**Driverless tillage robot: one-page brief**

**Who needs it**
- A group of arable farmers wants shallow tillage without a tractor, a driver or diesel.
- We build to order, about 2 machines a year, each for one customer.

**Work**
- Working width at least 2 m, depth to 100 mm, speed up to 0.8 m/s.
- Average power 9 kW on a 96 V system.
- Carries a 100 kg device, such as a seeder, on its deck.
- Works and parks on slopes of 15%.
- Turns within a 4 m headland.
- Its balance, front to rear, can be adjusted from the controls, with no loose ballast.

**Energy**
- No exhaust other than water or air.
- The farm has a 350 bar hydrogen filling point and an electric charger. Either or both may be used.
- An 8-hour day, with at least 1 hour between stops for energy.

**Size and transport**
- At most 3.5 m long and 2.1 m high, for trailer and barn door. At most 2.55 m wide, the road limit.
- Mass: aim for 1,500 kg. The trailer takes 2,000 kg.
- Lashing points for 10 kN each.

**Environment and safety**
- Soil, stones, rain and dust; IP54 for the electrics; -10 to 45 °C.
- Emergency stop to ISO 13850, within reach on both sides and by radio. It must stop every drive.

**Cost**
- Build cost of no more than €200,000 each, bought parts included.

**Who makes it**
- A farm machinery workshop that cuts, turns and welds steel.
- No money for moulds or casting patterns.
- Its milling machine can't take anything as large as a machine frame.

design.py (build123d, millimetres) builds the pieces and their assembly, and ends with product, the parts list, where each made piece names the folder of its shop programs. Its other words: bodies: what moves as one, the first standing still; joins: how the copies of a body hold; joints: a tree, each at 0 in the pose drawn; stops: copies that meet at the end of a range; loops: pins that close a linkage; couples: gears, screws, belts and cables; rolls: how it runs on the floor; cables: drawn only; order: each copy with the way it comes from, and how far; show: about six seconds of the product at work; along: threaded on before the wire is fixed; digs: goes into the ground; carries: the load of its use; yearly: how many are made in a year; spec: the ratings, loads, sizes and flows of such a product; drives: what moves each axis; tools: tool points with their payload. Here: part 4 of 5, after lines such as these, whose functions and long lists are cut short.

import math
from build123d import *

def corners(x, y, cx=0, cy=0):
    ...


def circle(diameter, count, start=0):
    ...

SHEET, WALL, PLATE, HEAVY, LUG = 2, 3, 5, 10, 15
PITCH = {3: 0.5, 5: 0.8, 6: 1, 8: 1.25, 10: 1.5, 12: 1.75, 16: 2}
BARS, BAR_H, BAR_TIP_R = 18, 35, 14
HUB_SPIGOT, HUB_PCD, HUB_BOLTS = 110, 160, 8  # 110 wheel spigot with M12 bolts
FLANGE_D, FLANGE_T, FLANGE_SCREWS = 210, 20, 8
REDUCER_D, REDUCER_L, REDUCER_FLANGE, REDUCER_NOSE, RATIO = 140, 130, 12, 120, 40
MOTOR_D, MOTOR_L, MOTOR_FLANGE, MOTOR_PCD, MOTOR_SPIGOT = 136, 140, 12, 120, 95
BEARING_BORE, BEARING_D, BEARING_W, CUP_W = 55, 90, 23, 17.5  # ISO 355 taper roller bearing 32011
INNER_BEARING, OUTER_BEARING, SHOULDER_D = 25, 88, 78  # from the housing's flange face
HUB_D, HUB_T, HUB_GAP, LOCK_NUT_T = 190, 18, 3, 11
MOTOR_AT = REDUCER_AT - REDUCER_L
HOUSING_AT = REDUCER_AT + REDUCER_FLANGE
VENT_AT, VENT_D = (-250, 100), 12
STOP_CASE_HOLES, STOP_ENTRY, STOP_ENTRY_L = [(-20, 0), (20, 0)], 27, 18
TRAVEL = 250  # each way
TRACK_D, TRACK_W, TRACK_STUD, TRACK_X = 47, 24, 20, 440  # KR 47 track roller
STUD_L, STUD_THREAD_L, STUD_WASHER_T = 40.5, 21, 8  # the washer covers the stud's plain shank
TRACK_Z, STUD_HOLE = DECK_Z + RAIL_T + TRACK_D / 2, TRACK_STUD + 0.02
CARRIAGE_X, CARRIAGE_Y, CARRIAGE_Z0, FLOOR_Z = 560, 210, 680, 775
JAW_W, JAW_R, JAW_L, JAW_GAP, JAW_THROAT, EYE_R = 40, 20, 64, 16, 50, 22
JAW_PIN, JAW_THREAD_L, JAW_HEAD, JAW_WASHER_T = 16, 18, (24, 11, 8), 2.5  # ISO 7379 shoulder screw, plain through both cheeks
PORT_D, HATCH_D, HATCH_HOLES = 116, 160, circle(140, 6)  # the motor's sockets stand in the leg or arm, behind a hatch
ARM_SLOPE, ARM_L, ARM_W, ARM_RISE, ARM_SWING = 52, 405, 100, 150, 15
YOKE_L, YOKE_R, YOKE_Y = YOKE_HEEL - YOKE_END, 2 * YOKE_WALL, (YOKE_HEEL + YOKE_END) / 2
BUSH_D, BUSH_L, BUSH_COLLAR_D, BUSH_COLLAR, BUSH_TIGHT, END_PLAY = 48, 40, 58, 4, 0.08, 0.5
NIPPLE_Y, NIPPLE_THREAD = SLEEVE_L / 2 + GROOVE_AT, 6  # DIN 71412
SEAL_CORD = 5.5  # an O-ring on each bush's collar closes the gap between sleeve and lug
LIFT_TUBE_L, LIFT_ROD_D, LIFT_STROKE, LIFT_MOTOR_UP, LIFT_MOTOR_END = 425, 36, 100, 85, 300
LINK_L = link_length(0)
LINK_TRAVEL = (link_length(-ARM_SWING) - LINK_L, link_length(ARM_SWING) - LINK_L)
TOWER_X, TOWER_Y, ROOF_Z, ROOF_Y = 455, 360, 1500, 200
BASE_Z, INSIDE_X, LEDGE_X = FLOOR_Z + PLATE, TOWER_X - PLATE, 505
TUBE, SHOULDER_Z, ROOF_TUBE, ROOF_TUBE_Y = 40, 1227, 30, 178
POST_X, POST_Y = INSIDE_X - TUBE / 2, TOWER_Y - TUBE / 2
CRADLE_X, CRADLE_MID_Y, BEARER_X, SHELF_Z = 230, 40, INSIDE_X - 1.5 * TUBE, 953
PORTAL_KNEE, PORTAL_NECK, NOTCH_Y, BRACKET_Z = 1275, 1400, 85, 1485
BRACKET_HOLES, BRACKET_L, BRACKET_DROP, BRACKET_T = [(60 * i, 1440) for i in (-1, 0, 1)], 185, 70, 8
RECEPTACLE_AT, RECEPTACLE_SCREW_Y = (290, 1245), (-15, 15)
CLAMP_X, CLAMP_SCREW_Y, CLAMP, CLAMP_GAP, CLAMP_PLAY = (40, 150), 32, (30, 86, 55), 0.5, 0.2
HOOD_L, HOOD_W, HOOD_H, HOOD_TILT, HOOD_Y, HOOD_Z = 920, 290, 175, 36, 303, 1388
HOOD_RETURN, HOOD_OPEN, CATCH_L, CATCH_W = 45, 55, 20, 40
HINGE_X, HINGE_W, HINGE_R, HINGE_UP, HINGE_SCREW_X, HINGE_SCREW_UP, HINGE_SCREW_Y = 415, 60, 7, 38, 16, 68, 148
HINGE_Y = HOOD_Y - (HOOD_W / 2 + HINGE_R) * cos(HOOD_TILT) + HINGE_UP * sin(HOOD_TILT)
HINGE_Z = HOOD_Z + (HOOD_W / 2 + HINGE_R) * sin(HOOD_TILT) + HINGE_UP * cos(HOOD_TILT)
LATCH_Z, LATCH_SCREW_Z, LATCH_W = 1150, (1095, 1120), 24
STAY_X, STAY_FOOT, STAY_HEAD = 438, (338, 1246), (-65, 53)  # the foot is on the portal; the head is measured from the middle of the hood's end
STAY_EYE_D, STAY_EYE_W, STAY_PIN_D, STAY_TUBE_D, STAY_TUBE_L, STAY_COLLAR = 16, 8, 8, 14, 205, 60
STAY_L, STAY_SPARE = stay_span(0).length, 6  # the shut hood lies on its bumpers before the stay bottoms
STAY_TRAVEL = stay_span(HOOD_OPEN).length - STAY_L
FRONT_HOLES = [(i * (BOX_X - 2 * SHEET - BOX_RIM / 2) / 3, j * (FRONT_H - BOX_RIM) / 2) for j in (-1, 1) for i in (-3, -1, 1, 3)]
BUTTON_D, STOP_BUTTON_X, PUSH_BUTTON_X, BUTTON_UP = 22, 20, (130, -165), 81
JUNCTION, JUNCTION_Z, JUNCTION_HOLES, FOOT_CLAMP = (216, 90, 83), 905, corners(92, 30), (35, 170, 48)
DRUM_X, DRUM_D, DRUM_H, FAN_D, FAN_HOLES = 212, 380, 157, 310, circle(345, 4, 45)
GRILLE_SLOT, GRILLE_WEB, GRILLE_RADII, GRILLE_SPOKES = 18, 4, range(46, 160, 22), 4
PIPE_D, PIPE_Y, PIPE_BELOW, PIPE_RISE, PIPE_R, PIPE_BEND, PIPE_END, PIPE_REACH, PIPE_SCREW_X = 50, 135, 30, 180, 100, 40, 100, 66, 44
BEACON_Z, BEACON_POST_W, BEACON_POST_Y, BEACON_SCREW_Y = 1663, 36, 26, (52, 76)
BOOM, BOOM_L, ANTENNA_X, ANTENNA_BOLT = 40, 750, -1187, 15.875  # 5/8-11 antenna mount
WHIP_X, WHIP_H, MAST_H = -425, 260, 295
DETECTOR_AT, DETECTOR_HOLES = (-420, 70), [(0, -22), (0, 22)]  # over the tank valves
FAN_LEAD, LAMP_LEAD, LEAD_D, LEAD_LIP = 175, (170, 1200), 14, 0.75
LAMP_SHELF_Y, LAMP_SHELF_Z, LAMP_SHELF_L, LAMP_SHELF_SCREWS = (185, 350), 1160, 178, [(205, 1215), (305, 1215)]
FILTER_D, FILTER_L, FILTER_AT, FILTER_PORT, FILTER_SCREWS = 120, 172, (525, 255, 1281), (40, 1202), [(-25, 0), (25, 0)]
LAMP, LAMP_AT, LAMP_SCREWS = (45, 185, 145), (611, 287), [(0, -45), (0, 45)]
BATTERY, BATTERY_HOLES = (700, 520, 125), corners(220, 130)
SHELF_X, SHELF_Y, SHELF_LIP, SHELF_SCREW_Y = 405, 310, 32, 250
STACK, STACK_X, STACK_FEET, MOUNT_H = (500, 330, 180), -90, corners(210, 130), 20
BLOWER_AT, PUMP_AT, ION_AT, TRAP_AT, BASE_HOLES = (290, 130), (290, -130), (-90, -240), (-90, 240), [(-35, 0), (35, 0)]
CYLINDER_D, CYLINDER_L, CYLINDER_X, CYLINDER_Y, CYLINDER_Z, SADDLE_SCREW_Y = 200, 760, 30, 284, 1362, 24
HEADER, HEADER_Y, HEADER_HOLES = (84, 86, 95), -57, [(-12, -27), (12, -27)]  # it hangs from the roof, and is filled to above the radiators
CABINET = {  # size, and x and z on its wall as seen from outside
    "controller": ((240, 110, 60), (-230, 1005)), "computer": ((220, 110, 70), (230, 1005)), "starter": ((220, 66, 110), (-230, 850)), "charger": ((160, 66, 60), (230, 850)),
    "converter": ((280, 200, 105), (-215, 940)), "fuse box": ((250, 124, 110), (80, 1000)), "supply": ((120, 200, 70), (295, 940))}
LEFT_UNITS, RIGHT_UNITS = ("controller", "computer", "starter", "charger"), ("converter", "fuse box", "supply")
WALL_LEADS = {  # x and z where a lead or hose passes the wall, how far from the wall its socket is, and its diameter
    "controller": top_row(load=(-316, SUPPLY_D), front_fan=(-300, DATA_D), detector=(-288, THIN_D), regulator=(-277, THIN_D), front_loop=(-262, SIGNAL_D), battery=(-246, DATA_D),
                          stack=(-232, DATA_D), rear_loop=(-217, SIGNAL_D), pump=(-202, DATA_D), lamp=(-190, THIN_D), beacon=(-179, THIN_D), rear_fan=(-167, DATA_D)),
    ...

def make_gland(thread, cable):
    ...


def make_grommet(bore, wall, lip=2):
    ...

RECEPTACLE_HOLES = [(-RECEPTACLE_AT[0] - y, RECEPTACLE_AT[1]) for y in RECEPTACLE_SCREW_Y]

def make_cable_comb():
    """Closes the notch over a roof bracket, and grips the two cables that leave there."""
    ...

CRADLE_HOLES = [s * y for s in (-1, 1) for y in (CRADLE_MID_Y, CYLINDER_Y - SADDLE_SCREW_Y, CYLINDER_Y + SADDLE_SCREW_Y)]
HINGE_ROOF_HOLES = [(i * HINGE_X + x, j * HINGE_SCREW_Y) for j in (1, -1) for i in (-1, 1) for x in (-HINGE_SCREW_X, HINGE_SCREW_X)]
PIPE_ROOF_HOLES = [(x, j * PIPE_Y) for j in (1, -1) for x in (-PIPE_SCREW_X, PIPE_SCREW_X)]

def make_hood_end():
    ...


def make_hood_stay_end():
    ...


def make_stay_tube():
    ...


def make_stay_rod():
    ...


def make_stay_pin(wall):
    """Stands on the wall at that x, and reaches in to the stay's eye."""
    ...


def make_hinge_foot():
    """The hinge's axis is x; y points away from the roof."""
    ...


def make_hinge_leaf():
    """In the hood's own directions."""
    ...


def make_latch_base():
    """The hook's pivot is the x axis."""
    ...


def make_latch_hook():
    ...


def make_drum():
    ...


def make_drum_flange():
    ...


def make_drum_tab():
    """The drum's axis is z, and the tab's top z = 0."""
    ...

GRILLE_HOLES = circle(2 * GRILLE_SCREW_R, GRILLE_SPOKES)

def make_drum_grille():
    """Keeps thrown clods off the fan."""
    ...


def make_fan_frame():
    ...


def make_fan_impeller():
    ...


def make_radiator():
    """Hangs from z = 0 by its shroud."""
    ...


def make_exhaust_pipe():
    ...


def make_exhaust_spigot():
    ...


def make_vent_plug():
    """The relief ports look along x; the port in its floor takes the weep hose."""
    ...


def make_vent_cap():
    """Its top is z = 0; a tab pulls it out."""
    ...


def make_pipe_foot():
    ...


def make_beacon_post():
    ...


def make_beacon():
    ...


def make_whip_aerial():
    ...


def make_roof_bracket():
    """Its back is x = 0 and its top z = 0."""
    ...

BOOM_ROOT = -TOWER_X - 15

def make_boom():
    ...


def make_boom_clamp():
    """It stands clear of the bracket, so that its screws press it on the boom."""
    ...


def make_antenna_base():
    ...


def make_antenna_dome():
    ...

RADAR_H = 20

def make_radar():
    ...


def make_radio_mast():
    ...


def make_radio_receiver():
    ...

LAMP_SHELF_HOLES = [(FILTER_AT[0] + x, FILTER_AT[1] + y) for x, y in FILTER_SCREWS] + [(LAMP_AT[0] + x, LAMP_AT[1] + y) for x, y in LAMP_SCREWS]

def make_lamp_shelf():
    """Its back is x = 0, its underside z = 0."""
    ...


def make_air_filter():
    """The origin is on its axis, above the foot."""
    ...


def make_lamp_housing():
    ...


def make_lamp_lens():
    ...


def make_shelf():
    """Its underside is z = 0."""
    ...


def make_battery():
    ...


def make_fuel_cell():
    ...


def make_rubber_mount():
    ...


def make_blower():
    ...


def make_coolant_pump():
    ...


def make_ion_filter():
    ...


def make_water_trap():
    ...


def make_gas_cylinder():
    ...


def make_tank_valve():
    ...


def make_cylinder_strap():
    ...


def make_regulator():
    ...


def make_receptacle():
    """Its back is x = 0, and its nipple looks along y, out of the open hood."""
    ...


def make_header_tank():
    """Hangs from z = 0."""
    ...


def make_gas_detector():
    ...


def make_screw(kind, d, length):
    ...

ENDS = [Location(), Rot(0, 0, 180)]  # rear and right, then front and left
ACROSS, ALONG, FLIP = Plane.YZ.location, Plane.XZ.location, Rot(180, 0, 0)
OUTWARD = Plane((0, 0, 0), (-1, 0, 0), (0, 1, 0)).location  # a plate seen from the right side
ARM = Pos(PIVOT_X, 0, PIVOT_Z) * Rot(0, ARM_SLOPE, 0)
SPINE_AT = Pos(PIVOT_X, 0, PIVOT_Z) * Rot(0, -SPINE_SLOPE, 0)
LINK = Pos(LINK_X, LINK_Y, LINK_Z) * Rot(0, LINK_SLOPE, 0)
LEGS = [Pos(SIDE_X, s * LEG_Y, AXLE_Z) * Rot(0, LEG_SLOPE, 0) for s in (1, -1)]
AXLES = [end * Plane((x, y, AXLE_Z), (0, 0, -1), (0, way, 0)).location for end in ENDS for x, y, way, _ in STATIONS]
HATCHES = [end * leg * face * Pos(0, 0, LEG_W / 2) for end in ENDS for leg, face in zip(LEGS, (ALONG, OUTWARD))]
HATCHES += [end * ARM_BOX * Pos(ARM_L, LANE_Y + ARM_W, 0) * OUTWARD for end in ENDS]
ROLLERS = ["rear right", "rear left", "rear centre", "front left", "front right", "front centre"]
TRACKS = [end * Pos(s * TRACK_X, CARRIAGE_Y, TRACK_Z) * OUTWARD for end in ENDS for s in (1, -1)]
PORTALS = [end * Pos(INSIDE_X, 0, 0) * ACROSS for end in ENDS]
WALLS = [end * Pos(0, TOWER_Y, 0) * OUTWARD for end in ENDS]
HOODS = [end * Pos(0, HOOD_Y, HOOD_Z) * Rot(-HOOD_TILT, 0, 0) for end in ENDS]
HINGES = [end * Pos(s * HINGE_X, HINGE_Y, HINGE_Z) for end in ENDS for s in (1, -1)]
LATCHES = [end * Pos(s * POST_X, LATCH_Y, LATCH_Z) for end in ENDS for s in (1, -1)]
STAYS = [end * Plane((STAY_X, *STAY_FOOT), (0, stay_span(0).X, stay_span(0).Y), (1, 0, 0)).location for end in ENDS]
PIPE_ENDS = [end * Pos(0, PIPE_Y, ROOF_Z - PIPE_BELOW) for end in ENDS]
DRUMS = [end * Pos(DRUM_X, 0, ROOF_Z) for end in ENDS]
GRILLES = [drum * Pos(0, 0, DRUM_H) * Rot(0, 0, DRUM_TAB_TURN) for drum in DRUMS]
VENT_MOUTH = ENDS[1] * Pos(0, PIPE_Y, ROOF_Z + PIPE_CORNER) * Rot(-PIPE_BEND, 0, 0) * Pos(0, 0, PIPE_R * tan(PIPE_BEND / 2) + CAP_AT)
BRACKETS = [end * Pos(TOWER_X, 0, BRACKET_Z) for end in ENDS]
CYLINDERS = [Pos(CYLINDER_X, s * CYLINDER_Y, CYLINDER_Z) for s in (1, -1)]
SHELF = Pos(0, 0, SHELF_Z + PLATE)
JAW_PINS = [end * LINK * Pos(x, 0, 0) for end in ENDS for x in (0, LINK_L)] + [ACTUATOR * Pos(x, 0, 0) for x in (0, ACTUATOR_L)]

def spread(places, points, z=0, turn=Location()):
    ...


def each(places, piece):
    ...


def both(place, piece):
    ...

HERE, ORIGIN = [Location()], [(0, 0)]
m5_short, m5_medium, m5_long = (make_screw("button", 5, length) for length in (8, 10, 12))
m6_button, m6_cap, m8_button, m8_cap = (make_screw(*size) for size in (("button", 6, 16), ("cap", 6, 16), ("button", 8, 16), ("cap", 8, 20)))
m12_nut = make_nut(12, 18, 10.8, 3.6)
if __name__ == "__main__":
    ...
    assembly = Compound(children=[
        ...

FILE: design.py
        *each(spread(HOODS, [(-HOOD_L / 2, 0)], 0, ACROSS), make_hood_end()),  # Hood end
        *each(spread(HOODS, [(HOOD_L / 2 - SHEET, 0)], 0, ACROSS), make_hood_stay_end()),  # Hood stay end
        *each(STAYS, make_stay_tube()),  # Stay tube
        *each(STAYS, make_stay_rod()),  # Stay rod
        *each(spread(STAYS, ORIGIN, INSIDE_X - STAY_X, FLIP), make_stay_pin(INSIDE_X)),  # Stay foot
        *each(spread(STAYS, [(STAY_L, 0)], HOOD_L / 2 - SHEET - STAY_X, FLIP), make_stay_pin(HOOD_L / 2 - SHEET)),  # Stay head
        *each(spread(STAYS, ORIGIN, TOWER_X - STAY_X), m5_medium),  # Stay foot screw
        *each(spread(STAYS, [(STAY_L, 0)], HOOD_L / 2 - STAY_X), m5_short),  # Stay head screw
        *each(HINGES, make_hinge_foot()),  # Hinge foot
        *each([hinge * Rot(-HOOD_TILT, 0, 0) for hinge in HINGES], make_hinge_leaf()),  # Hinge leaf
        *each(spread(HERE, HINGE_ROOF_HOLES, ROOF_Z + 3), m5_short),  # Hinge foot screw
        *each(spread(HOODS, [(s * HINGE_X + x, SHEET - HOOD_W / 2) for s in (1, -1) for x in (-HINGE_SCREW_X, HINGE_SCREW_X)], HINGE_SCREW_UP, OUTWARD), m5_short),  # Hinge leaf screw
        *each(LATCHES, make_latch_base()),  # Latch base
        *each(LATCHES, make_latch_hook()),  # Latch hook
        *each(spread(WALLS, [(s * POST_X, z) for s in (-1, 1) for z in LATCH_SCREW_Z], WALL + SHEET + 2), m5_long),  # Latch screw
        *each(DRUMS, make_drum()),  # Drum
        *each(DRUMS, make_drum_flange()),  # Drum flange
        *each([grille * Rot(0, 0, 360 * i / GRILLE_SPOKES) for grille in GRILLES for i in range(GRILLE_SPOKES)], make_drum_tab()),  # Drum tab
        *each(GRILLES, make_drum_grille()),  # Drum grille
        *each(spread(GRILLES, GRILLE_HOLES, SHEET), m5_short),  # Grille screw
        *each(spread(DRUMS, [(FAN_LEAD, 0)], -PLATE), make_grommet(LEAD_D, PLATE + WALL, LEAD_LIP)),  # Fan grommet
        PORTALS[0] * Pos(LAMP_LEAD) * make_grommet(LEAD_D, PLATE, LEAD_LIP),  # Lamp grommet-1
        *each(spread(DRUMS, ORIGIN, WALL), make_fan_frame()),  # Fan frame
        *each(spread(DRUMS, ORIGIN, WALL), make_fan_impeller()),  # Fan impeller
        *each(spread(DRUMS, ORIGIN, -PLATE), make_radiator()),  # Radiator
        *each(spread(DRUMS, FAN_HOLES, WALL + 8), make_screw("cap", 6, 30)),  # Fan screw
        *both(Pos(0, PIPE_Y, ROOF_Z), make_exhaust_pipe()),  # Exhaust pipe
        *both(Pos(0, PIPE_Y, ROOF_Z), make_pipe_foot()),  # Pipe foot
        PIPE_ENDS[0] * make_exhaust_spigot(),  # Exhaust spigot-1
        PIPE_ENDS[1] * make_vent_plug(),  # Vent plug-1
        VENT_MOUTH * make_vent_cap(),  # Vent cap-1
        *each(spread(HERE, PIPE_ROOF_HOLES, ROOF_Z + PLATE), m5_medium),  # Pipe screw
        Pos(0, 0, ROOF_Z) * make_beacon_post(),  # Beacon post-1
        *each(spread(HERE, [(0, y) for y in BEACON_SCREW_Y], ROOF_Z + PLATE), m5_medium),  # Beacon post screw
        Pos(0, 0, BEACON_Z) * make_beacon(),  # Beacon-1
        Pos(WHIP_X, 0, ROOF_Z) * make_whip_aerial(),  # Whip aerial-1
        *each([Pos(0, 0, BEACON_Z - PLATE) * FLIP, Pos(WHIP_X, 0, ROOF_Z - PLATE) * FLIP], m12_nut),  # Roof nut
        Pos(0, 0, ROOF_Z) * make_gland(16, 6),  # Roof gland-1
        Pos(*DETECTOR_AT, ROOF_Z - PLATE) * make_gas_detector(),  # Hydrogen detector-1
        *each(spread([Pos(DETECTOR_AT)], DETECTOR_HOLES, ROOF_Z), m5_long),  # Detector screw
        *each(BRACKETS, make_roof_bracket()),  # Roof bracket
        *each(spread(PORTALS, BRACKET_HOLES, PLATE + BRACKET_T), make_screw("button", 8, 25)),  # Bracket screw
        *each([Pos(x, 0, BRACKET_Z) * ACROSS for x in (INSIDE_X, -TOWER_X)], make_cable_comb()),  # Cable comb
        Pos(BOOM_ROOT, 0, BRACKET_Z + BOOM / 2) * ENDS[1] * make_boom(),  # Boom-1
        *each(spread(BRACKETS[1:], [(x, 0) for x in CLAMP_X]), make_boom_clamp()),  # Boom clamp
        *each(spread(BRACKETS[1:], [(x, s * CLAMP_SCREW_Y) for x in CLAMP_X for s in (-1, 1)], CLAMP[2])
              + spread(BRACKETS[:1], [(CLAMP_X[1], s * CLAMP_SCREW_Y) for s in (-1, 1)], CLAMP[2]), make_screw("cap", 6, 65)),  # Clamp screw
        Pos(ANTENNA_X, 0, BRACKET_Z + BOOM) * make_antenna_base(),  # Antenna base-1
        Pos(ANTENNA_X, 0, BRACKET_Z + BOOM + 22) * make_antenna_dome(),  # Antenna dome-1
        Pos(ANTENNA_X, 0, BRACKET_Z) * make_radar(),  # Radar-1
        Pos(ANTENNA_X, 0, BRACKET_Z - RADAR_H) * FLIP * make_screw("hex", ANTENNA_BOLT, 76.2),  # Antenna bolt-1
        BRACKETS[0] * Pos(CLAMP_X[0], 0, 0) * make_radio_mast(),  # Radio mast-1
        *each(spread(BRACKETS[:1], [(CLAMP_X[0], s * CLAMP_SCREW_Y) for s in (-1, 1)], 8), m6_cap),  # Mast screw
        BRACKETS[0] * Pos(CLAMP_X[1], 0, 0) * make_radio_receiver(),  # Radio receiver-1
        Pos(TOWER_X, 0, LAMP_SHELF_Z) * make_lamp_shelf(),  # Lamp shelf-1
        *each(spread(PORTALS[:1], LAMP_SHELF_SCREWS, 2 * PLATE), m5_medium),  # Lamp shelf screw
        Pos(FILTER_AT) * make_air_filter(),  # Air filter-1
        Pos(*LAMP_AT, LAMP_SHELF_Z + PLATE) * make_lamp_housing(),  # Lamp housing-1
        Pos(LAMP_AT[0] + LAMP[0] / 2 - 4, LAMP_AT[1], LAMP_SHELF_Z + PLATE + LAMP[2] / 2) * make_lamp_lens(),  # Lamp lens-1
        *each(spread(HERE, LAMP_SHELF_HOLES, LAMP_SHELF_Z, FLIP), m6_button),  # Lamp screw
        Pos(0, 0, BASE_Z) * make_battery(),  # Battery-1
        *each(spread(HERE, BATTERY_HOLES, FLOOR_Z, FLIP), m8_cap),  # Battery screw
        Pos(0, 0, SHELF_Z) * make_shelf(),  # Shelf-1
        *each(spread([SHELF], corners(BEARER_X, SHELF_SCREW_Y)), m5_medium),  # Shelf screw
        SHELF * Pos(STACK_X, 0, MOUNT_H) * make_fuel_cell(),  # Fuel cell-1
        *each(spread([SHELF * Pos(STACK_X, 0, 0)], STACK_FEET), make_rubber_mount()),  # Rubber mount
        *each(spread([SHELF * Pos(STACK_X, 0, 0)], STACK_FEET, -PLATE, FLIP), m8_button),  # Mount screw
        SHELF * Pos(BLOWER_AT) * make_blower(),  # Blower-1
        SHELF * Pos(PUMP_AT) * make_coolant_pump(),  # Coolant pump-1
        SHELF * Pos(ION_AT) * make_ion_filter(),  # Ion filter-1
        SHELF * Pos(TRAP_AT) * make_water_trap(),  # Water trap-1
        *each(spread(spread([SHELF], (BLOWER_AT, PUMP_AT, ION_AT, TRAP_AT)), BASE_HOLES, -PLATE, FLIP), m6_button),  # Base screw
        *each(CYLINDERS, make_gas_cylinder()),  # Hydrogen cylinder
        *each(spread(CYLINDERS, [(-CYLINDER_L / 2, 0)]), make_tank_valve()),  # Tank valve
        *each(spread(CYLINDERS, [(s * CRADLE_X - CYLINDER_X, 0) for s in (1, -1)]), make_cylinder_strap()),  # Cylinder strap
        Pos(-CRADLE_X, 0, SHOULDER_Z) * make_regulator(),  # Regulator-1
        Pos(-INSIDE_X, *RECEPTACLE_AT) * make_receptacle(),  # Filling receptacle-1
        *each(spread(PORTALS[1:], RECEPTACLE_HOLES, PLATE), m5_long),  # Receptacle screw
        Pos(0, 0, ROOF_Z - PLATE) * make_header_tank(),  # Header tank-1
        *each(spread(HERE, HEADER_HOLES, ROOF_Z), m5_long),  # Header screw
        *each(spread(HERE, [(s * CRADLE_X, y) for s in (1, -1) for y in CRADLE_HOLES if s < 0 or abs(y) > CRADLE_MID_Y], SHOULDER_Z - LUG, FLIP),
              make_screw("cap", 8, 30)),  # Cradle screw
    ])


# ---- Pieces

S355, S235, DC01, STAINLESS, ALLOY = "structural steel S355", "mild steel S235", "steel DC01", "stainless steel 304", "aluminium 5052-H32"
GREEN, BLUE, DARK, BLACK, RED, BROWN = "#55b22e paint", "#1268b8 paint", "#3c3d40 paint", "#26272b paint", "#b5402f paint", "#5c3f26 paint"
CASE, PLASTIC = "#a9adb2 paint", "black plastic"


def made(material, finish, *names):
    return {name: {"folder": name.lower().replace(" ", "_"), "material": material, "finish": finish} for name in names}


def bought(what, finish, material, grams, threads=(), **more):
    return {"bought": what, "finish": finish, "material": material, "grams": grams, **({"threads": list(threads)} if threads else {}), **more}


def standard(what, *names):
    """Screws and bolts go in with medium thread lock."""
    return {name: {"bought": what, "finish": "zinc flake", **({"lock": "thread lock"} if "screw" in name or "bolt" in name else {})} for name in names}


def tapped(points, d, depth, z=0, pitch=None, male=False):
    return [{"male": male, "d": d, "pitch": pitch or PITCH[d], "from": [x, y, z], "to": [x, y, z + depth]} for x, y in points]


def stud(d, length, pitch=None):
    return tapped(ORIGIN, d, -length, pitch=pitch, male=True)


def cabinet_unit(what, grams, finish=CASE):
    return bought(what, finish, "aluminium", grams)


def cable_entry(name, grams):
    return bought(f"split cable entry grommet for {len(WALL_LEADS[name])} leads, for a 3 mm wall, IP66", "black rubber", "rubber EPDM", grams)


MOTOR = "liquid-cooled permanent-magnet servo motor 96 V 3.8 kW 3000 rpm, 12.5 N m rated, 25 N m peak, IP67, with 24 V spring brake 20 N m, hand release and resolver"
REDUCER = "two-stage planetary reducer 40:1, 500 N m rated, 1100 N m peak, splined hollow output, oil filled"
BEARING = "taper roller bearing 32011, 55 x 90 x 23"
LINEAR_ACTUATOR = "self-locking screw linear actuator 24 V 400 W, 5 kN, 500 stroke, IP67, with CAN driver, absolute encoder and limit switches"
LIFT = "self-locking screw linear actuator 24 V 400 W, 15 kN, 40 kN static, 9 mm/s, 100 stroke, IP67, with CAN driver, absolute encoder and limit switches"
TRACK_ROLLER = "sealed track roller (cam follower bearing) KR 47 PP"
FAN = "reversible brushless fan motor 24 V 200 W 2500 rpm with 305 mm impeller and guard, IP68"
HINGE, LATCH = "stainless friction torque hinge 5 N m with stop", "stainless over-centre toggle latch"
STAY = "stainless self-locking telescopic lid stay, 80 stroke, 500 N, with its two pins"
ANTENNA, WORK_LAMP = "RTK satellite antenna, 5/8-11 mount", "LED work lamp 24 V 20 W"
STOP_STATION = "emergency stop button in yellow enclosure with cable gland, two channels, 24 V, IP67"

PIECES = {
    **made(S355, GREEN, "Belly plate", "Deck plate", "Beam wall", "Bulkhead", "Spine tie", "Lug tie", "Beam rim", "End plate", "Outrigger web", "Outrigger top", "Outrigger sole", "Outrigger cap",
           "Tie bar", "Actuator lug", "Leg A", "Leg B", "Keel", "Leg cap", "Spine", "Spine cap", "Pivot sleeve", "Link lug", "Arm inner plate", "Arm outer plate", "Arm strip",
           "Arm head", "Arm nose", "Yoke tube", "Yoke cap", "Arm lug", "Arm lever", "Axle tube", "Axle flange", "Leg hatch", "Outrigger tie",
           "Device rail", "Stop post"),
    **made(S355, DARK, "Hub disc", "Roller ring", "Inner ring", "Carriage plate", "Carriage bar", "Drag bar", "Rod lug"),
    **made("wear steel 450 HB", DARK, "Roller bar"),
    **made("steel C45", RED, "Bearing housing"),
    **made("alloy steel 42CrMo4", "zinc steel", "Stub shaft", "Pivot pin"),
    **made(S355, "zinc steel", "Pin cap", "Pin keeper", "Rail stop"),
    **made("phosphor bronze", "bronze", "Pivot bush", "Guide pad"),
    **made("aluminium 6061-T6", BLACK, "Boom clamp"),
    **made("foam", "black rubber", "Cover gasket", "Box gasket", "Switch gasket"),  # closed-cell EPDM
    **made("rubber EPDM", "black rubber", "Cable comb", "Leg gasket"),
    **made(ALLOY, "aluminium", "Cooling plate"),
    **made("aluminium 6063-T6", "aluminium", "Boom"),
    **made(ALLOY, "white paint", "Sign board", "Switch sign"),
    **made(S235, BLUE, "Tower floor", "Rear portal", "Front portal", "Post", "Sill", "Shoulder rail", "Cradle bar", "Shelf bearer", "Roof rail", "Roof plate", "Bracket bar",
           "Portal rib", "Hood rest", "Roof brace"),
    **made(S355, BLUE, "Beacon post"),
    **made(S235, BLACK, "Guard tube", "Guard foot", "Lamp shelf"),
    **made(S355, BLACK, "Roof bracket"),
    **made(S235, DARK, "Shelf"),
    **made(DC01, DARK, "End panel", "Gable panel", "Right wall", "Left wall", "Side box", "Box floor", "Box lid", "Box cover", "Switch cover"),
    **made(DC01, BROWN, "Drum", "Drum flange", "Drum grille"),
    **made(S235, BROWN, "Drum tab"),
    **made(STAINLESS, "stainless steel", "Rail", "Hood", "Hood end", "Hood stay end", "Pipe foot", "Exhaust spigot", "Vent plug", "Pad shim"),
    **made(STAINLESS, "chrome", "Exhaust pipe"),
    **made("FR4", "green plastic", "Stop relay board"),
    **made(S355, GREEN, "Axle foot"),
    **standard("ISO7380 M5x8", "Panel screw", "Gable screw", "Hinge foot screw", "Hinge leaf screw", "Stay head screw", "Bonding screw", "Grille screw"),
    **standard("ISO7380 M5x10", "Pipe screw", "Beacon post screw", "Shelf screw", "Lamp shelf screw", "Stay foot screw"),
    **standard("ISO7380 M5x12", "Junction screw", "Unit screw", "Box screw", "Latch screw", "Detector screw", "Receptacle screw", "Hatch screw",
               "Cover screw", "Header screw"),
    **standard("ISO7380 M5x20", "Stop case screw"),
    **standard("ISO7380 M6x16", "Lamp screw", "Base screw"),
    **standard("ISO7380 M8x16", "Cooling plate screw", "Mount screw"),
    **standard("ISO7380 M8x20", "End plate screw"),
    **standard("ISO7380 M8x25", "Bracket screw"),
    **standard("ISO7089 M10", "Gasket spacer", "Cover spacer"),
    **standard("ISO4762 M3x8", "Board screw"),
    **standard("ISO4762 M6x16", "Inverter screw", "Bus box screw", "Foot screw", "Mast screw"),
    **standard("ISO4762 M6x30", "Fan screw"),
    **standard("ISO4762 M6x65", "Clamp screw"),
    **standard("ISO4762 M8x20", "Stop screw", "Battery screw", "Keeper screw"),
    **standard("ISO4762 M8x25", "Motor screw"),
    **standard("ISO4762 M8x35", "Pad screw"),
    **standard("ISO4762 M8x30", "Cradle screw"),
    **standard("ISO4762 M10x50", "Housing screw"),
    **standard("ISO4762 M12x25", "Tower screw"),
    **standard("ISO4762 M12x40", "Guard screw"),
    **standard("ISO4017 M12x25", "Pin bolt"),
    **standard("ISO4017 M12x35", "Hub bolt"),
    **standard("ISO7040 M12", "Lashing nut", "Roof nut", "Jaw nut"),
    **standard("ISO7089 M12", "Jaw washer"),
    **standard("ISO4035 M20x1.5", "Track nut"),
    **standard("STANDOFF M3x12", "Standoff"),
    **standard("CLINCH M5", "Cover nut", "Unit nut"),
    "Jaw bolt": bought("socket head shoulder screw ISO 7379 16 x 40, M12, 12.9, ground shoulder", "zinc flake", "steel", 112, tapped(ORIGIN, 12, -JAW_THREAD_L, -JAW_W, male=True)),
    "Eye bush": bought("wrapped plain bush ISO 3547 16 x 18 x 15, bronze with PTFE lining", "bronze", "phosphor bronze", 6),
    "Grease nipple": bought("grease nipple DIN 71412 A M6x1", "zinc steel", "steel", 2, stud(NIPPLE_THREAD, 5.5)),
    "Pivot seal": {"bought": f"ORING {BUSH_COLLAR_D}x{SEAL_CORD}", "finish": "black rubber", "material": "rubber NBR"},
    "Antenna bolt": bought("stainless hexagon bolt 5/8-11 x 3 in", "stainless steel", STAINLESS, 150, stud(ANTENNA_BOLT, 76.2, 2.309)),
    "Motor stator": bought(MOTOR, BLACK, "steel", 8800),
    "Motor rotor": bought(MOTOR, "steel", "steel", 4500),
    "Motor brake": bought(MOTOR, "zinc steel", "steel", 1900),
    "Motor resolver": bought(MOTOR, BLACK, "aluminium", 800),
    "Reducer case": bought(REDUCER, DARK, "steel", 9000, tapped(circle(MOTOR_PCD, 4, 45), 8, 18, -REDUCER_L)),
    "Reducer sun": bought(REDUCER, "steel", "steel", 400),
    "Reducer carrier": bought(REDUCER, "steel", "steel", 4600),
    "Bearing cup": bought(BEARING, "steel", "bearing steel 100Cr6", 170),
    "Bearing cone": bought(BEARING, "steel", "bearing steel 100Cr6", 390),
    "Shaft seal": bought("cassette shaft seal 70 x 100 x 12 NBR", "black rubber", "rubber NBR", 90),
    "Lock nut": bought("self-locking bearing nut M55x2 (KM 11 size)", "zinc steel", "steel", 160, tapped(ORIGIN, BEARING_BORE, LOCK_NUT_T, pitch=2)),
    "Inverter": bought("four-quadrant motor inverter 96 V 120 A with CAN, resolver input, 24 V brake supply and output, and safe torque off, IP67", CASE, "aluminium", 3000),
    "Bus box": bought("fused distribution box 96 V 250 A and 24 V 40 A with brake relay, enable, stop button and CAN ports and two actuator outputs, IP67", PLASTIC, "PBT-GF30", 1100),
    "Beam vent": bought("membrane vent M12x1.5", PLASTIC, "PA6", 10, stud(VENT_D, PLATE, 1.5)),
    "Lashing ring": bought("swivel lashing ring M12", "#a6d52b paint", "steel", 260, stud(12, 22)),
    "Power gland": bought("cable gland M25x1.5 IP68", PLASTIC, "PA6", 20, stud(25, 8, 1.5)),
    "Signal gland": bought("cable gland M16x1.5 IP68", PLASTIC, "PA6", 9, stud(16, 8, 1.5)),
    "Hose gland": bought("cable gland M20x1.5 IP68", PLASTIC, "PA6", 13, stud(20, 8, 1.5)),
    "Enable gland": bought("cable gland M12x1.5 IP68", PLASTIC, "PA6", 5, stud(12, 8, 1.5)),
    "Shift gland": bought("cable gland M16x1.5 IP68", PLASTIC, "PA6", 9, stud(16, 8, 1.5)),
    "Blanking plug": bought("blanking plug M16x1.5 IP68", PLASTIC, "PA6", 4, stud(16, 8, 1.5)),
    "Converter entry": cable_entry("converter", 35),
    "Fuse box entry": cable_entry("fuse box", 130),
    "Supply entry": cable_entry("supply", 15),
    "Controller entry": cable_entry("controller", 30),
    "Computer entry": cable_entry("computer", 10),
    "Vent cap": bought("blow-off rain cap for a hydrogen vent of 46 bore, lets go at 0.2 bar", "black rubber", "silicone", 10),
    "Wall grommet": bought("sealing grommet 11 x 3 EPDM, IP67 on a 5 mm cable", "black rubber", "rubber EPDM", 1),
    "Fan grommet": bought("open grommet 14 x 8 EPDM", "black rubber", "rubber EPDM", 2),
    "Lamp grommet": bought("open grommet 14 x 5 EPDM", "black rubber", "rubber EPDM", 2),
    "Roof gland": bought("cable gland M16x1.5 IP68", PLASTIC, "PA6", 9, stud(16, 8, 1.5)),
    "Buffer": bought("rubber buffer 30 x 20 with M8 stud", "black rubber", "rubber NR", 28, stud(8, 10)),
    "Hood bumper": bought("rubber buffer 16 x 10 with M5 stud", "black rubber", "rubber NR", 5, stud(5, 8)),
    "Lift case": bought(LIFT, CASE, "aluminium", 9000),
    "Lift rod": bought(LIFT, "stainless steel", STAINLESS, 2500),
    "Track stud": bought(TRACK_ROLLER, "steel", "bearing steel 100Cr6", 220, tapped(ORIGIN, TRACK_STUD, -STUD_THREAD_L, STUD_THREAD_L - STUD_L, 1.5, male=True)),
    "Track washer": bought("thick washer DIN 7349 21 x 44 x 8", "zinc steel", "steel", 74),
    "Track roller": bought(TRACK_ROLLER, "steel", "bearing steel 100Cr6", 170),
    "Actuator case": bought(LINEAR_ACTUATOR, CASE, "aluminium", 7000),
    "Actuator rod": bought(LINEAR_ACTUATOR, "stainless steel", STAINLESS, 2000),
    "Junction box": bought("heavy-duty connector housing 96 V 250 A with signal inserts, two dry-break hose couplings and the energy chain's moving end bracket, IP67", "#8d9196 paint", "aluminium", 1600,
                           tapped(JUNCTION_HOLES, 5, 12)),
    "Foot clamp": bought("fixed end bracket and strain relief, sold with its enclosed self-supporting energy chain 160 x 40, radius 115, 900 long", PLASTIC, "PA6-GF30", 120),
    "Fuel cell converter": cabinet_unit("liquid-cooled fuel cell DC/DC converter 10 kW, 96 V out, with dry-break hose couplings and CAN, IP67", 9000),
    "Fuse box": cabinet_unit("fuse box 96 V 400 A with lockable isolator, capped charging socket, two main contactors with mirror contacts, precharge, insulation monitor and CAN, IP67",
                             6000, PLASTIC),
    "Supply converter": cabinet_unit("isolated DC/DC converter 96 V to 24 V 100 A with three fused outputs, IP67", 2600),
    "Controller": cabinet_unit("mobile machine controller 24 V with three CAN ports and a separate load supply, IP67", 1600, BLACK),
    "Navigation computer": cabinet_unit("navigation computer 24 V 30 W with RTK receiver, inertial unit and modem, IP67", 2000),
    "Starter battery": cabinet_unit("lithium iron phosphate battery pack 24 V 10 Ah with protection, thermistor and fuse, IP67", 2600, BLACK),
    "Starter charger": cabinet_unit("isolated DC/DC charger 96 V to 24 V 15 A, IP67", 900),
    "Stop button": bought("emergency stop button 22 mm, two channels, 24 V", "#c8231c plastic", "PA6", 70, stud(BUTTON_D, 14, 1.5)),
    "Stop case": bought(STOP_STATION, "#e8d520 plastic", "PC", 160, tapped(STOP_CASE_HOLES, 5, 12)),
    "Stop head": bought(STOP_STATION, "#c8231c plastic", "PA6", 40),
    "Deck gland": bought("cable gland M12x1.5 IP68", PLASTIC, "PA6", 5, stud(12, 8, 1.5)),
    "Push button": bought("push button 22 mm, 24 V", PLASTIC, "PA6", 30, stud(BUTTON_D, 14, 1.5)),
    "Key switch": bought("key switch 22 mm, two poles, 24 V 10 A", PLASTIC, "PA6", 60, stud(BUTTON_D, 14, 1.5)),
    "Button seal": bought("sealing washer 22 x 28 x 1 EPDM", "black rubber", "rubber EPDM", 0.3),
    "Button nut": bought("panel nut M22x1.5", PLASTIC, "PA6", 3, tapped(ORIGIN, BUTTON_D, 6, pitch=1.5)),
    "Hinge foot": bought(HINGE, "stainless steel", STAINLESS, 110),
    "Hinge leaf": bought(HINGE, "stainless steel", STAINLESS, 130, [
        {"male": False, "d": 5, "pitch": PITCH[5], "from": [x, HINGE_R, HINGE_SCREW_UP - HINGE_UP], "to": [x, 0, HINGE_SCREW_UP - HINGE_UP]} for x in (-HINGE_SCREW_X, HINGE_SCREW_X)]),
    "Stay tube": bought(STAY, "stainless steel", STAINLESS, 140),
    "Stay rod": bought(STAY, "stainless steel", STAINLESS, 65),
    "Stay foot": bought(STAY, "stainless steel", STAINLESS, 16, tapped(ORIGIN, 5, 7)),
    "Stay head": bought(STAY, "stainless steel", STAINLESS, 29, tapped(ORIGIN, 5, 7)),
    "Latch base": bought(LATCH, "stainless steel", STAINLESS, 70),
    "Latch hook": bought(LATCH, "stainless steel", STAINLESS, 50),
    "Fan frame": bought(FAN, PLASTIC, "PA6-GF30", 2000),
    "Fan impeller": bought(FAN, PLASTIC, "PA6-GF30", 500),
    "Radiator": bought("radiator 330 x 316, 7 kW, with fan shroud and vent nipple", "aluminium", "aluminium", 5000, tapped(FAN_HOLES, 6, -18)),
    "Beacon": bought("LED beacon 24 V 3 W, M12 stud", "#3fa878 plastic", "PC", 90, stud(12, 20)),
    "Whip aerial": bought("LTE whip aerial, M12 base", "#55585c paint", STAINLESS, 80, stud(12, 22)),
    "Hydrogen detector": bought("hydrogen detector 24 V, IP67", PLASTIC, "PBT-GF30", 80, tapped(DETECTOR_HOLES, 5, -10)),
    "Antenna base": bought(ANTENNA, "white plastic", "ASA", 250, tapped(ORIGIN, ANTENNA_BOLT, 18, pitch=2.309)),
    "Antenna dome": bought(ANTENNA, "#e8d520 plastic", "ASA", 80),
    "Radar": bought("obstacle radar 24 V 3 W, centre bolt mount", "#52708a plastic", "PBT-GF30", 120),
    "Radio mast": bought("UHF rod antenna with foot", "#d2d5d8 plastic", "ASA", 250),
    "Radio receiver": bought("radio stop receiver 24 V, two channels", PLASTIC, "ASA", 450),
    "Air filter": bought("chemical air filter for fuel cell intake, 120 mm", PLASTIC, "PP", 900, tapped(FILTER_SCREWS, 6, 12, LAMP_SHELF_Z + PLATE - FILTER_AT[2])),
    "Lamp housing": bought(WORK_LAMP, BLACK, "aluminium", 1100, tapped(LAMP_SCREWS, 6, 12)),
    "Lamp lens": bought(WORK_LAMP, "#a98356 plastic", "PC", 80),
    "Battery": bought("lithium battery pack 96 V 80 Ah 7.7 kWh with self-powered contactor, wake input, protection, thermistors and CAN, touch-proof sockets, IP67", CASE, "aluminium", 95000,
                      tapped(BATTERY_HOLES, 8, 18)),
    "Fuel cell": bought("enclosed PEM fuel cell module 10 kW with its controller, IP67", CASE, "aluminium", 48000, tapped(STACK_FEET, 8, 16)),
    "Rubber mount": bought("rubber mount 40 x 20, M8 stud and M8 insert", "black rubber", "rubber NR", 60, tapped(ORIGIN, 8, 12) + tapped(ORIGIN, 8, 12, MOUNT_H, male=True)),
    "Blower": bought("cathode air blower 96 V 800 W with its CAN driver, IP67", CASE, "aluminium", 4500, tapped(BASE_HOLES, 6, 12)),
    "Coolant pump": bought("coolant pump 24 V 150 W with branch manifolds, IP67", PLASTIC, "PPS-GF40", 1800, tapped(BASE_HOLES, 6, 12)),
    "Ion filter": bought("coolant ion filter", "white plastic", "PP", 900, tapped(BASE_HOLES, 6, 12)),
    "Water trap": bought("exhaust water trap", PLASTIC, "PP", 500, tapped(BASE_HOLES, 6, 12)),
    "Hydrogen cylinder": bought("composite hydrogen cylinder 350 bar 17 l", "#2b2b2e paint", "carbon composite", 14000,
                                [{"male": False, "d": 25, "pitch": 2, "from": [-CYLINDER_L / 2, 0, 0], "to": [24 - CYLINDER_L / 2, 0, 0]}]),
    "Tank valve": bought("350 bar tank valve, 24 V solenoid with thermal relief, M25x2", "aluminium", "aluminium", 1200, [{"male": True, "d": 25, "pitch": 2, "from": [0, 0, 0], "to": [20, 0, 0]}]),
    "Cylinder strap": bought("lined cylinder band clamp 200 mm with saddle", "zinc steel", "steel", 1100, tapped([(0, -SADDLE_SCREW_Y), (0, SADDLE_SCREW_Y)], 8, 20, SHOULDER_Z - CYLINDER_Z)),
    "Regulator": bought("hydrogen regulator 350 to 8 bar with relief valve and pressure sensor", "stainless steel", "stainless steel 316", 3000,
                        tapped([(0, -CRADLE_MID_Y), (0, CRADLE_MID_Y)], 8, 20)),
    "Filling receptacle": bought("hydrogen filling receptacle 350 bar with filter and check valve", "stainless steel", "stainless steel 316", 900, [
        {"male": False, "d": 5, "pitch": PITCH[5], "from": [0, y, 0], "to": [10, y, 0]} for y in RECEPTACLE_SCREW_Y]),
    "Header tank": bought("coolant header tank 0.8 l with long filler neck, pressure cap and level glass", PLASTIC, "PP", 800, tapped(HEADER_HOLES, 5, -10)),
}

# ---- Bodies, joins and joints; k = 0 is the rear end or the right side, k = 1 the front or the left


def lot(name, count=1, k=0):
    """The k-th set of so many copies."""
    return [f"{name}-{k * count + i + 1}" for i in range(count)]


def one(name, k=0):
    return f"{name}-{k + 1}"


def kit(k, **counts):
    return [copy for name, count in counts.items() for copy in lot(name.replace("_", " "), count, k)]


def pairs(firsts, seconds, how="weld"):
    return [[a, b, how] for a in firsts for b in seconds]


def zipped(firsts, seconds, how="weld"):
    return [[a, b, how] for a, b in zip(firsts, seconds)]


def point(place, *xyz):
    return [round(v, 3) for v in (place * Pos(*xyz)).position]


def way(place, *xyz):
    return [round(v, 6) for v in (place * Pos(*xyz)).position - place.position]


def axle_parts(m):
    return kit(m, Axle_foot=1, Axle_tube=1, Axle_flange=1, Motor_stator=1, Motor_brake=1, Motor_resolver=1, Motor_screw=4, Reducer_case=1, Bearing_housing=1,
               Housing_screw=FLANGE_SCREWS, Bearing_cup=2, Shaft_seal=1)


def jaw_pin(n):
    return kit(n, Jaw_bolt=1, Jaw_washer=1, Jaw_nut=1)


def hatch_parts(n):
    return kit(n, Leg_gasket=1, Leg_hatch=1, Hatch_screw=len(HATCH_HOLES))


def yoke_glands(k):
    return [lot("Power gland", 4, k)[-1], lot("Signal gland", 4, k)[-1], *lot("Hose gland", 5, k)[-2:]]


END_NAMES, SIDE_NAMES, CORNER_NAMES = ("rear", "front"), ("right", "left"), ("right rear", "right front", "left front", "left rear")
WALL_COPIES, COVER_COPIES, SIGN_COPIES = ("Right wall-1", "Left wall-1"), ("Switch cover-1", "Box cover-1"), ("Switch sign-1", "Sign board-1")
UNIT_FIXINGS = (slice(4 * len(RIGHT_UNITS)), slice(4 * len(RIGHT_UNITS), None))

UNIT_NUTS, UNIT_SCREWS = (lot(name, 4 * len(CABINET)) for name in ("Unit nut", "Unit screw"))
BODIES = {"frame": ["Belly plate-1"]}
BODIES["tower"] = kit(
    0, Carriage_plate=2, Carriage_bar=2, Drag_bar=1, Rod_lug=1, Track_stud=4, Track_washer=4, Track_nut=4, Guide_pad=4, Pad_shim=4, Pad_screw=8, Actuator_rod=1, Tower_floor=1,
    Rear_portal=1, Front_portal=1, Portal_rib=2, Post=4, Sill=2, Shoulder_rail=2, Hood_rest=4, Hood_bumper=4, Cradle_bar=2, Shelf_bearer=2, Roof_rail=2, Roof_brace=2, Roof_plate=1,
    Bracket_bar=2, Cable_comb=2, Tower_screw=2, Guard_tube=2, Guard_foot=4, Guard_screw=8, End_panel=2, Panel_screw=34, Gable_panel=2, Gable_screw=8, Junction_box=2,
    Junction_screw=8, Right_wall=1, Left_wall=1, Wall_grommet=7, Fan_grommet=2, Lamp_grommet=1, Fuel_cell_converter=1, Fuse_box=1, Supply_converter=1, Controller=1,
    Converter_entry=1, Fuse_box_entry=1, Supply_entry=1, Controller_entry=1, Computer_entry=1, Starter_charger=1, Unit_nut=28, Switch_gasket=1, Switch_cover=1, Switch_sign=1,
    Navigation_computer=1, Starter_battery=1, Unit_screw=28, Standoff=4, Stop_relay_board=1, Board_screw=4, Side_box=2, Box_floor=2, Box_lid=2, Box_screw=12, Cover_nut=16,
    Box_gasket=2, Cover_spacer=16, Box_cover=1, Sign_board=1, Cover_screw=16, Stop_button=2, Push_button=3, Key_switch=1, Button_seal=6, Button_nut=6, Stay_foot=2,
    Stay_foot_screw=2, Hinge_foot=4, Hinge_foot_screw=8, Latch_base=4, Latch_screw=8, Drum=2, Drum_flange=2, Fan_frame=2, Radiator=2, Fan_screw=8, Exhaust_pipe=2, Pipe_foot=2,
    Exhaust_spigot=1, Vent_plug=1, Pipe_screw=4, Beacon_post=1, Beacon_post_screw=2, Beacon=1, Whip_aerial=1, Roof_nut=2, Roof_gland=1, Hydrogen_detector=1, Detector_screw=2,
    Roof_bracket=2, Bracket_screw=6, Boom=1, Boom_clamp=2, Clamp_screw=6, Antenna_base=1, Antenna_dome=1, Radar=1, Antenna_bolt=1, Radio_mast=1, Mast_screw=2, Radio_receiver=1,
    Lamp_shelf=1, Lamp_shelf_screw=2, Air_filter=1, Lamp_housing=1, Lamp_lens=1, Lamp_screw=4, Battery=1, Battery_screw=4, Shelf=1, Shelf_screw=4, Fuel_cell=1, Rubber_mount=4,
    Mount_screw=4, Blower=1, Coolant_pump=1, Ion_filter=1, Water_trap=1, Base_screw=8, Hydrogen_cylinder=2, Tank_valve=2, Cylinder_strap=4, Regulator=1, Filling_receptacle=1,
    Receptacle_screw=2, Header_tank=1, Header_screw=2, Cradle_screw=10, Drum_tab=8, Drum_grille=2, Grille_screw=8, Vent_cap=1) + jaw_pin(5) + ["Eye bush-6", "Bonding screw-2"]
JOINTS = [{"name": "weight shift", "type": "slide", "on": "frame", "moves": "tower", "at": [0, 0, TRACK_Z], "axis": [1, 0, 0], "range": [-TRAVEL, TRAVEL]}]
DRIVES = [{"joint": "weight shift", "by": ["Actuator case-1", "Actuator rod-1"], "rated": 5000, "peak": 6500, "speed": 35, "brake": True}]  # its self-locking screw is the brake
STOPS_AT = [{"joint": "weight shift", "at": TRAVEL, "between": ["Guide pad-1", "Buffer-1"]}, {"joint": "weight shift", "at": -TRAVEL, "between": ["Guide pad-3", "Buffer-3"]}]
JOINS, COUPLES, LOOPS = [], [], []

# All welds are MIG fillets, but for the TIG seams on hoods, side boxes and pipes; the stainless rails take 309L wire.
# Bulkheads and ties are welded before the deck goes on; the beam rims are welded from inside, so that their gasket faces stay flat.
# The rails are tacked on a gauge bar. Each spine is welded to its sleeve and bored before it goes on the frame.
for k, end in enumerate(ENDS):
    wall, arm, lift, stay = [one("Beam wall", k)], f"{END_NAMES[k]} arm", f"{END_NAMES[k]} lift", f"{SIDE_NAMES[k]} stay"
    JOINS += pairs(wall, ["Belly plate-1", "Deck plate-1", "Spine tie-1", *kit(0, Bulkhead=4, Lug_tie=2, Outrigger_tie=2, Beam_rim=2)])
    JOINS += pairs(["Belly plate-1"], kit(k, Bulkhead=2, Lug_tie=1, Beam_rim=1)) + pairs(["Deck plate-1"], lot("Beam rim", 1, k))
    JOINS += pairs(wall, kit(k, Outrigger_web=4, Outrigger_top=2, Outrigger_sole=2, Leg_A=1, Leg_B=1, Spine=1, Link_lug=1))
    for o in (2 * k, 2 * k + 1):
        JOINS += pairs(lot("Outrigger web", 2, o), kit(o, Outrigger_top=1, Outrigger_sole=1, Outrigger_cap=1))
    JOINS += pairs([one("Tie bar", k)], lot("Outrigger web", 4, k)[1:3])
    JOINS += pairs([one("Keel", k)], ["Belly plate-1", one("Leg A", k), one("Leg B", 1 - k)])
    JOINS += pairs([one("Rail", k)], ["Deck plate-1", one("Outrigger top", k), one("Outrigger top", 3 - k)])
    JOINS += zipped(kit(k, Leg_A=1, Leg_B=1), lot("Leg cap", 2, k)) + zipped(kit(k, Leg_A=1, Leg_B=1, Arm_inner_plate=1), lot("Axle foot", 3, k))
    JOINS += pairs([one("Spine", k)], kit(k, Spine_cap=1, Pivot_sleeve=1)) + pairs([one("Pivot sleeve", k)], lot("Pivot bush", 2, k), "press")
    JOINS += pairs(kit(k, Arm_inner_plate=1, Arm_outer_plate=1), kit(k, Arm_strip=2, Arm_head=1, Arm_nose=1))
    JOINS += pairs([one("Yoke tube", k)], kit(k, Arm_inner_plate=1, Arm_outer_plate=1, Yoke_cap=1, Arm_lug=1, Arm_lever=1))
    JOINS += pairs([one("Carriage plate", k)], [*lot("Carriage bar", 2), "Drag bar-1"])
    portal = ["Rear portal-1", "Front portal-1"][k:k + 1]
    posts = [one("Post", k), one("Post", 3 - k)]
    JOINS += pairs(portal, ["Tower floor-1", "Roof plate-1", *posts, *lot("Shoulder rail", 2), *lot("Roof rail", 2)]) + pairs(portal, [one("Cable comb", k)], "glue")
    JOINS += pairs([one("Bracket bar", k)], portal + lot("Roof rail", 2))
    JOINS += pairs(posts, ["Tower floor-1", *kit(k, Sill=1, Shelf_bearer=1)]) + pairs([one("Shoulder rail", k)], kit(k, Post=2, Hood_rest=2) + lot("Cradle bar", 2))
    JOINS += pairs(["Roof plate-1"], [one("Roof rail", k)]) + pairs([one("Guard tube", k)], lot("Guard foot", 2, k))
    JOINS += pairs([one("Roof brace", k)], [one("Roof rail", k), *lot("Cradle bar", 2)]) + pairs([one("Drum", k)], lot("Drum tab", GRILLE_SPOKES, k))
    JOINS += pairs([WALL_COPIES[k]], UNIT_NUTS[UNIT_FIXINGS[k]], "press") + zipped(kit(k, Link_lug=1, Arm_lever=1), lot("Eye bush", 2, k), "press")
    JOINS += pairs([one("Side box", k)], kit(k, Box_floor=1, Box_lid=1)) + pairs([WALL_COPIES[k]], kit(k, Side_box=1, Box_floor=1, Box_lid=1))
    JOINS += pairs([one("Side box", k)], lot("Cover nut", len(FRONT_HOLES), k), "press") + pairs([COVER_COPIES[k]], [SIGN_COPIES[k], one("Box gasket", k)], "glue")
    JOINS += pairs([one("Hood", k)], kit(k, Hood_end=1, Hood_stay_end=1)) + zipped(kit(k, Drum=1, Exhaust_pipe=1), kit(k, Drum_flange=1, Pipe_foot=1))
    JOINS += pairs([one("Hydrogen cylinder", k)], lot("Cylinder strap", 2, k), "clamp")

    BODIES[arm] = kit(k, Arm_inner_plate=1, Arm_outer_plate=1, Arm_strip=2, Arm_head=1, Arm_nose=1, Yoke_tube=1, Yoke_cap=1, Arm_lug=1, Arm_lever=1, Pivot_pin=1, Pin_cap=1,
                      Pin_bolt=1, Pin_keeper=1, Keeper_screw=2) + [one("Eye bush", 2 * k + 1)] + hatch_parts(4 + k) + yoke_glands(k) + axle_parts(3 * k + 2)
    BODIES[lift] = lot("Lift case", 1, k) + jaw_pin(2 * k)
    BODIES[f"{lift} rod"] = lot("Lift rod", 1, k) + jaw_pin(2 * k + 1)
    BODIES[f"{END_NAMES[k]} fan"] = lot("Fan impeller", 1, k)
    BODIES[f"{SIDE_NAMES[k]} hood"] = kit(k, Hood=1, Hood_end=1, Hood_stay_end=1, Hinge_leaf=2, Hinge_leaf_screw=4, Stay_head=1, Stay_head_screw=1)
    BODIES[stay], BODIES[f"{stay} rod"] = lot("Stay tube", 1, k), lot("Stay rod", 1, k)
    JOINTS += [
        {"name": arm, "type": "hinge", "on": "frame", "moves": arm, "at": point(end * ARM, 0, 0, 0), "axis": way(end, 0, -1, 0), "range": [-ARM_SWING, ARM_SWING]},
        {"name": lift, "type": "hinge", "on": "frame", "moves": lift, "at": point(end * LINK, 0, 0, 0), "axis": way(end, 0, -1, 0)},
        {"name": f"{lift} rod", "type": "slide", "on": lift, "moves": f"{lift} rod", "at": point(end * LINK, LIFT_TUBE_L, 0, 0), "axis": way(end * LINK, 1, 0, 0),
         "range": [round(v, 2) for v in LINK_TRAVEL], "holds_by": kit(k, Lift_case=1, Lift_rod=1)},
        {"name": f"{END_NAMES[k]} fan", "type": "hinge", "on": "tower", "moves": f"{END_NAMES[k]} fan", "at": point(DRUMS[k], 0, 0, 70), "axis": [0, 0, 1]},
        {"name": f"{SIDE_NAMES[k]} hood", "type": "hinge", "on": "tower", "moves": f"{SIDE_NAMES[k]} hood", "at": point(end, 0, HINGE_Y, HINGE_Z), "axis": way(end, 1, 0, 0),
         "range": [0, HOOD_OPEN], "holds_by": kit(k, Stay_tube=1, Stay_rod=1), "after": {f"{corner} latch": 90 for corner in CORNER_NAMES[2 * k:2 * k + 2]}},
        {"name": stay, "type": "hinge", "on": "tower", "moves": stay, "at": point(STAYS[k], 0, 0, 0), "axis": way(end, 1, 0, 0)},
        {"name": f"{stay} rod", "type": "slide", "on": stay, "moves": f"{stay} rod", "at": point(STAYS[k], STAY_TUBE_L, 0, 0), "axis": way(STAYS[k], 1, 0, 0),
         "range": [0, round(STAY_TRAVEL, 2)], "holds_by": kit(k, Stay_tube=1, Stay_rod=1)}]
    LOOPS += [{"between": [f"{lift} rod", arm], "at": point(end * LINK, LINK_L, 0, 0), "axis": [0, 1, 0]},
              {"between": [f"{stay} rod", f"{SIDE_NAMES[k]} hood"], "at": point(STAYS[k], STAY_L, 0, 0), "axis": [1, 0, 0]}]
    STOPS_AT.append({"joint": f"{SIDE_NAMES[k]} hood", "at": 0, "between": [one("Hood", k), one("Hood bumper", 2 * k)]})
    DRIVES += [{"joint": arm, "by": kit(k, Lift_case=1, Lift_rod=1), "rated": 2400, "peak": 2900, "speed": 2.8, "brake": True},  # 15 kN on a lever of 160 at least
               {"joint": f"{END_NAMES[k]} fan", "by": kit(k, Fan_frame=1, Fan_impeller=1), "rated": 0.6, "peak": 0.9, "speed": 15000}]

for c, corner in enumerate(CORNER_NAMES):
    latch, track = f"{corner} latch", f"{corner} track roller"
    BODIES[latch], BODIES[track] = lot("Latch hook", 1, c), lot("Track roller", 1, c)
    JOINTS += [{"name": latch, "type": "hinge", "on": "tower", "moves": latch, "at": point(LATCHES[c], 0, 0, 0), "axis": way(LATCHES[c], -1, 0, 0), "range": [0, 90],
                "holds_by": kit(c, Latch_base=1, Latch_hook=1)},
               {"name": track, "type": "hinge", "on": "tower", "moves": track, "at": point(TRACKS[c], 0, 0, TRACK_W / 2), "axis": [0, 1, 0]}]
    COUPLES.append({"follows": track, "drive": "weight shift", "between": [one("Track roller", c), one("Rail", c // 2)], "friction": True})

for m, (name, axle) in enumerate(zip(ROLLERS, AXLES)):
    roller, rotor, on = f"{name} roller", f"{name} rotor", f"{END_NAMES[m // 3]} arm" if m % 3 == 2 else "frame"
    BODIES[roller] = kit(m, Hub_disc=1, Inner_ring=1, Roller_ring=1, Roller_bar=BARS, Hub_bolt=HUB_BOLTS, Stub_shaft=1, Bearing_cone=2, Lock_nut=1, Reducer_carrier=1)
    BODIES[rotor] = kit(m, Motor_rotor=1, Reducer_sun=1)
    JOINS += pairs(lot("Roller bar", BARS, m), kit(m, Hub_disc=1, Inner_ring=1, Roller_ring=1)) + pairs([one("Axle tube", m)], kit(m, Axle_foot=1, Axle_flange=1))
    JOINS += pairs([one("Bearing housing", m)], kit(m, Bearing_cup=2, Shaft_seal=1), "press")
    JOINS += pairs([one("Stub shaft", m)], kit(m, Bearing_cone=2), "press")
    JOINTS += [{"name": roller, "type": "hinge", "on": on, "moves": roller, "at": point(axle, 0, 0, HOUSING_AT + (INNER_BEARING + OUTER_BEARING + BEARING_W) / 2), "axis": [0, -1, 0]},
               {"name": rotor, "type": "hinge", "on": on, "moves": rotor, "at": point(axle, 0, 0, MOTOR_AT - MOTOR_L / 2), "axis": [0, -1, 0]}]
    COUPLES.append({"follows": rotor, "drive": roller, "ratio": RATIO, "between": kit(m, Reducer_sun=1, Reducer_carrier=1), "unit": True})
    DRIVES.append({"joint": roller, "by": kit(m, Motor_stator=1, Motor_rotor=1), "rated": 470, "peak": 940, "speed": 450, "brake": True})  # 94% through the gears

JOINS += [["Tie bar-2", "Actuator lug-1", "weld"], ["Drag bar-1", "Rod lug-1", "weld"], ["Belly plate-1", "Spine tie-1", "weld"]]
JOINS += pairs(["Deck plate-1"], kit(0, Device_rail=4, Stop_post=2))
JOINS += pairs(["Rear portal-1"], lot("Portal rib", 2)) + zipped(lot("Exhaust pipe", 2), ["Exhaust spigot-1", "Vent plug-1"])
JOINS += pairs(["Left wall-1"], lot("Standoff", 4), "press") + pairs(["Boom-1"], lot("Boom clamp", 2), "clamp")
JOINS += zipped(["Actuator lug-1", "Rod lug-1", "Exhaust pipe-2"], ["Eye bush-5", "Eye bush-6", "Vent cap-1"], "press") + [["Fuse box-1", "Switch gasket-1", "glue"]]

# ---- Order of assembly

ABOVE, BELOW = [0, 0, 1], [0, 0, -1]


def put(copies, source=None, travel=80):
    return {"put": copies, "from": source, "travel": travel} if source else {"put": copies}


def group(name, *steps):
    return {"group": name, "steps": list(steps)}


def axle_steps(m):
    out = way(AXLES[m], 0, 0, 1)
    return [put([one("Axle foot", m)], out), put([one("Axle tube", m)], out, 100), put([one("Axle flange", m)], out)]


def frame_steps(k):
    end = ENDS[k]
    out = way(end, 1, 0, 0)
    return [put(lot("Outrigger web", 4, k), out, 650), put(lot("Outrigger sole", 2, k), BELOW, 400), put(lot("Outrigger top", 2, k), ABOVE), put(lot("Outrigger cap", 2, k), out),
            put([one("Tie bar", k)], ABOVE), put(kit(k, Leg_A=1, Leg_B=1), out, 700), put(lot("Leg cap", 2, k), way(end * LEGS[0], 1, 0, 0)),
            put([one("Link lug", k)], out, 700), put([f"@{END_NAMES[k]} spine"], out, 700), *axle_steps(3 * k), *axle_steps(3 * k + 1)]


def spine_group(k):
    """Small enough for the mill, on which its sleeve is bored."""
    return group(f"{END_NAMES[k]} spine", put([one("Spine", k)]), put([one("Pivot sleeve", k)], way(ENDS[k], 0, 1, 0), 200), put([one("Spine cap", k)], way(ENDS[k], 1, 0, 0)))


def arm_group(k):
    """The yoke tube is welded to the outer plate before the box is closed round it."""
    arm = ENDS[k] * ARM
    inward = way(arm, 0, -1, 0)
    return group(f"{END_NAMES[k]} arm", put([one("Arm outer plate", k)]), put([one("Yoke tube", k)], inward), put(lot("Arm strip", 2, k), inward, YOKE_L),
                 put([one("Arm head", k)], way(arm, -1, 0, 0)), put([one("Arm nose", k)], way(arm, 1, 0, 0)),
                 put([one("Arm inner plate", k)], inward, YOKE_L), put([one("Arm lever", k)], inward, 400),
                 put([one("Arm lug", k)], inward, 180), put([one("Yoke cap", k)], inward), *axle_steps(3 * k + 2), put(yoke_glands(k), inward), bush_step(2 * k + 1))


def drive_steps(m):
    name, out, back = ROLLERS[m], way(AXLES[m], 0, 0, 1), way(AXLES[m], 0, 0, -1)
    return [
        group(f"{name} gear motor", put(kit(m, Reducer_case=1, Reducer_sun=1, Reducer_carrier=1)),
              put(kit(m, Motor_stator=1, Motor_rotor=1, Motor_brake=1, Motor_resolver=1), back), put(lot("Motor screw", 4, m), back, 250)),
        group(f"{name} hub", put([one("Bearing housing", m)]), put(kit(2 * m, Bearing_cup=1, Bearing_cone=1), back), put(kit(2 * m + 1, Bearing_cup=1, Bearing_cone=1), out),
              put([one("Shaft seal", m)], out), put([one("Stub shaft", m)], out, 220), put([one("Lock nut", m)], back, 100)),
        group(f"{name} cage", put([one("Hub disc", m)]), put([one("Inner ring", m)], back), put([one("Roller ring", m)], out), put(lot("Roller bar", BARS, m), out, 760)),
        put([f"@{name} gear motor"], out, 440), put([f"@{name} hub"], out, 100), put(lot("Housing screw", 4, 2 * m), back), put(lot("Housing screw", 4, 2 * m + 1), back),
        put([f"@{name} cage"], out, 560), put(lot("Hub bolt", HUB_BOLTS, m), out, 300)]


def hatch_steps(n):
    """Once the motor's plugs and hoses are on."""
    out = way(HATCHES[n], 0, 0, 1)
    return [put([one("Leg gasket", n)], out), put([one("Leg hatch", n)], out), put(lot("Hatch screw", len(HATCH_HOLES), n), out)]


def bush_step(n):
    return put([one("Eye bush", n)], way(JAW_PINS[n], 0, 1, 0), 30)


def jaw_steps(n):
    """Washer and nut are held against the fork while the screw is turned in."""
    source = BELOW if n < 4 else way(JAW_PINS[n], 0, -1, 0)
    return [put([one("Jaw washer", n)], source, 60), put([one("Jaw nut", n)], source, 60), put([one("Jaw bolt", n)], way(JAW_PINS[n], 0, 1, 0), 70)]


def undercarriage_steps(k):
    end = ENDS[k]
    out, side, other = way(end, 1, 0, 0), way(end, 0, 1, 0), way(end, 0, -1, 0)
    power, signal, hose = lot("Power gland", 4, k), lot("Signal gland", 4, k), lot("Hose gland", 5, k)
    return [
        put([one("Pivot bush", 2 * k)], side), put([one("Pivot bush", 2 * k + 1)], other), put([one("Pivot seal", 2 * k)], side), put([one("Pivot seal", 2 * k + 1)], other),
        put(lot("Grease nipple", 2, k), way(end * SPINE_AT, 0, 0, 1), 30), bush_step(2 * k),
        put(lot("Lashing ring", 4, k), out, 40), *({"put": [one("Lashing nut", 2 * k + i)], "path": [way(end, -70, 0, 0), [0, 0, -80], way(end, 0, s * 300, 0)]} for i, s in enumerate((1, -1))),
        {"put": power[:2] + signal[:2] + hose[:2] + [one("Enable gland", k), ["Blanking plug-1", "Shift gland-1"][k]], "path": [way(end, 40, 0, 0), [0, 0, 300]]},
        {"put": [power[2], signal[2], hose[2]], "path": [way(end, 40, 0, 0), [0, 0, -300]]},
        put([f"@{END_NAMES[k]} arm"], out, 300), put([one("Pivot pin", k)], other, 260), put([one("Pin cap", k)], side), put([one("Pin bolt", k)], side),
        put([one("Pin keeper", k)], other), put(lot("Keeper screw", 2, k), other),
        put(kit(k, Lift_case=1, Lift_rod=1), BELOW, 250), *jaw_steps(2 * k), *jaw_steps(2 * k + 1)]
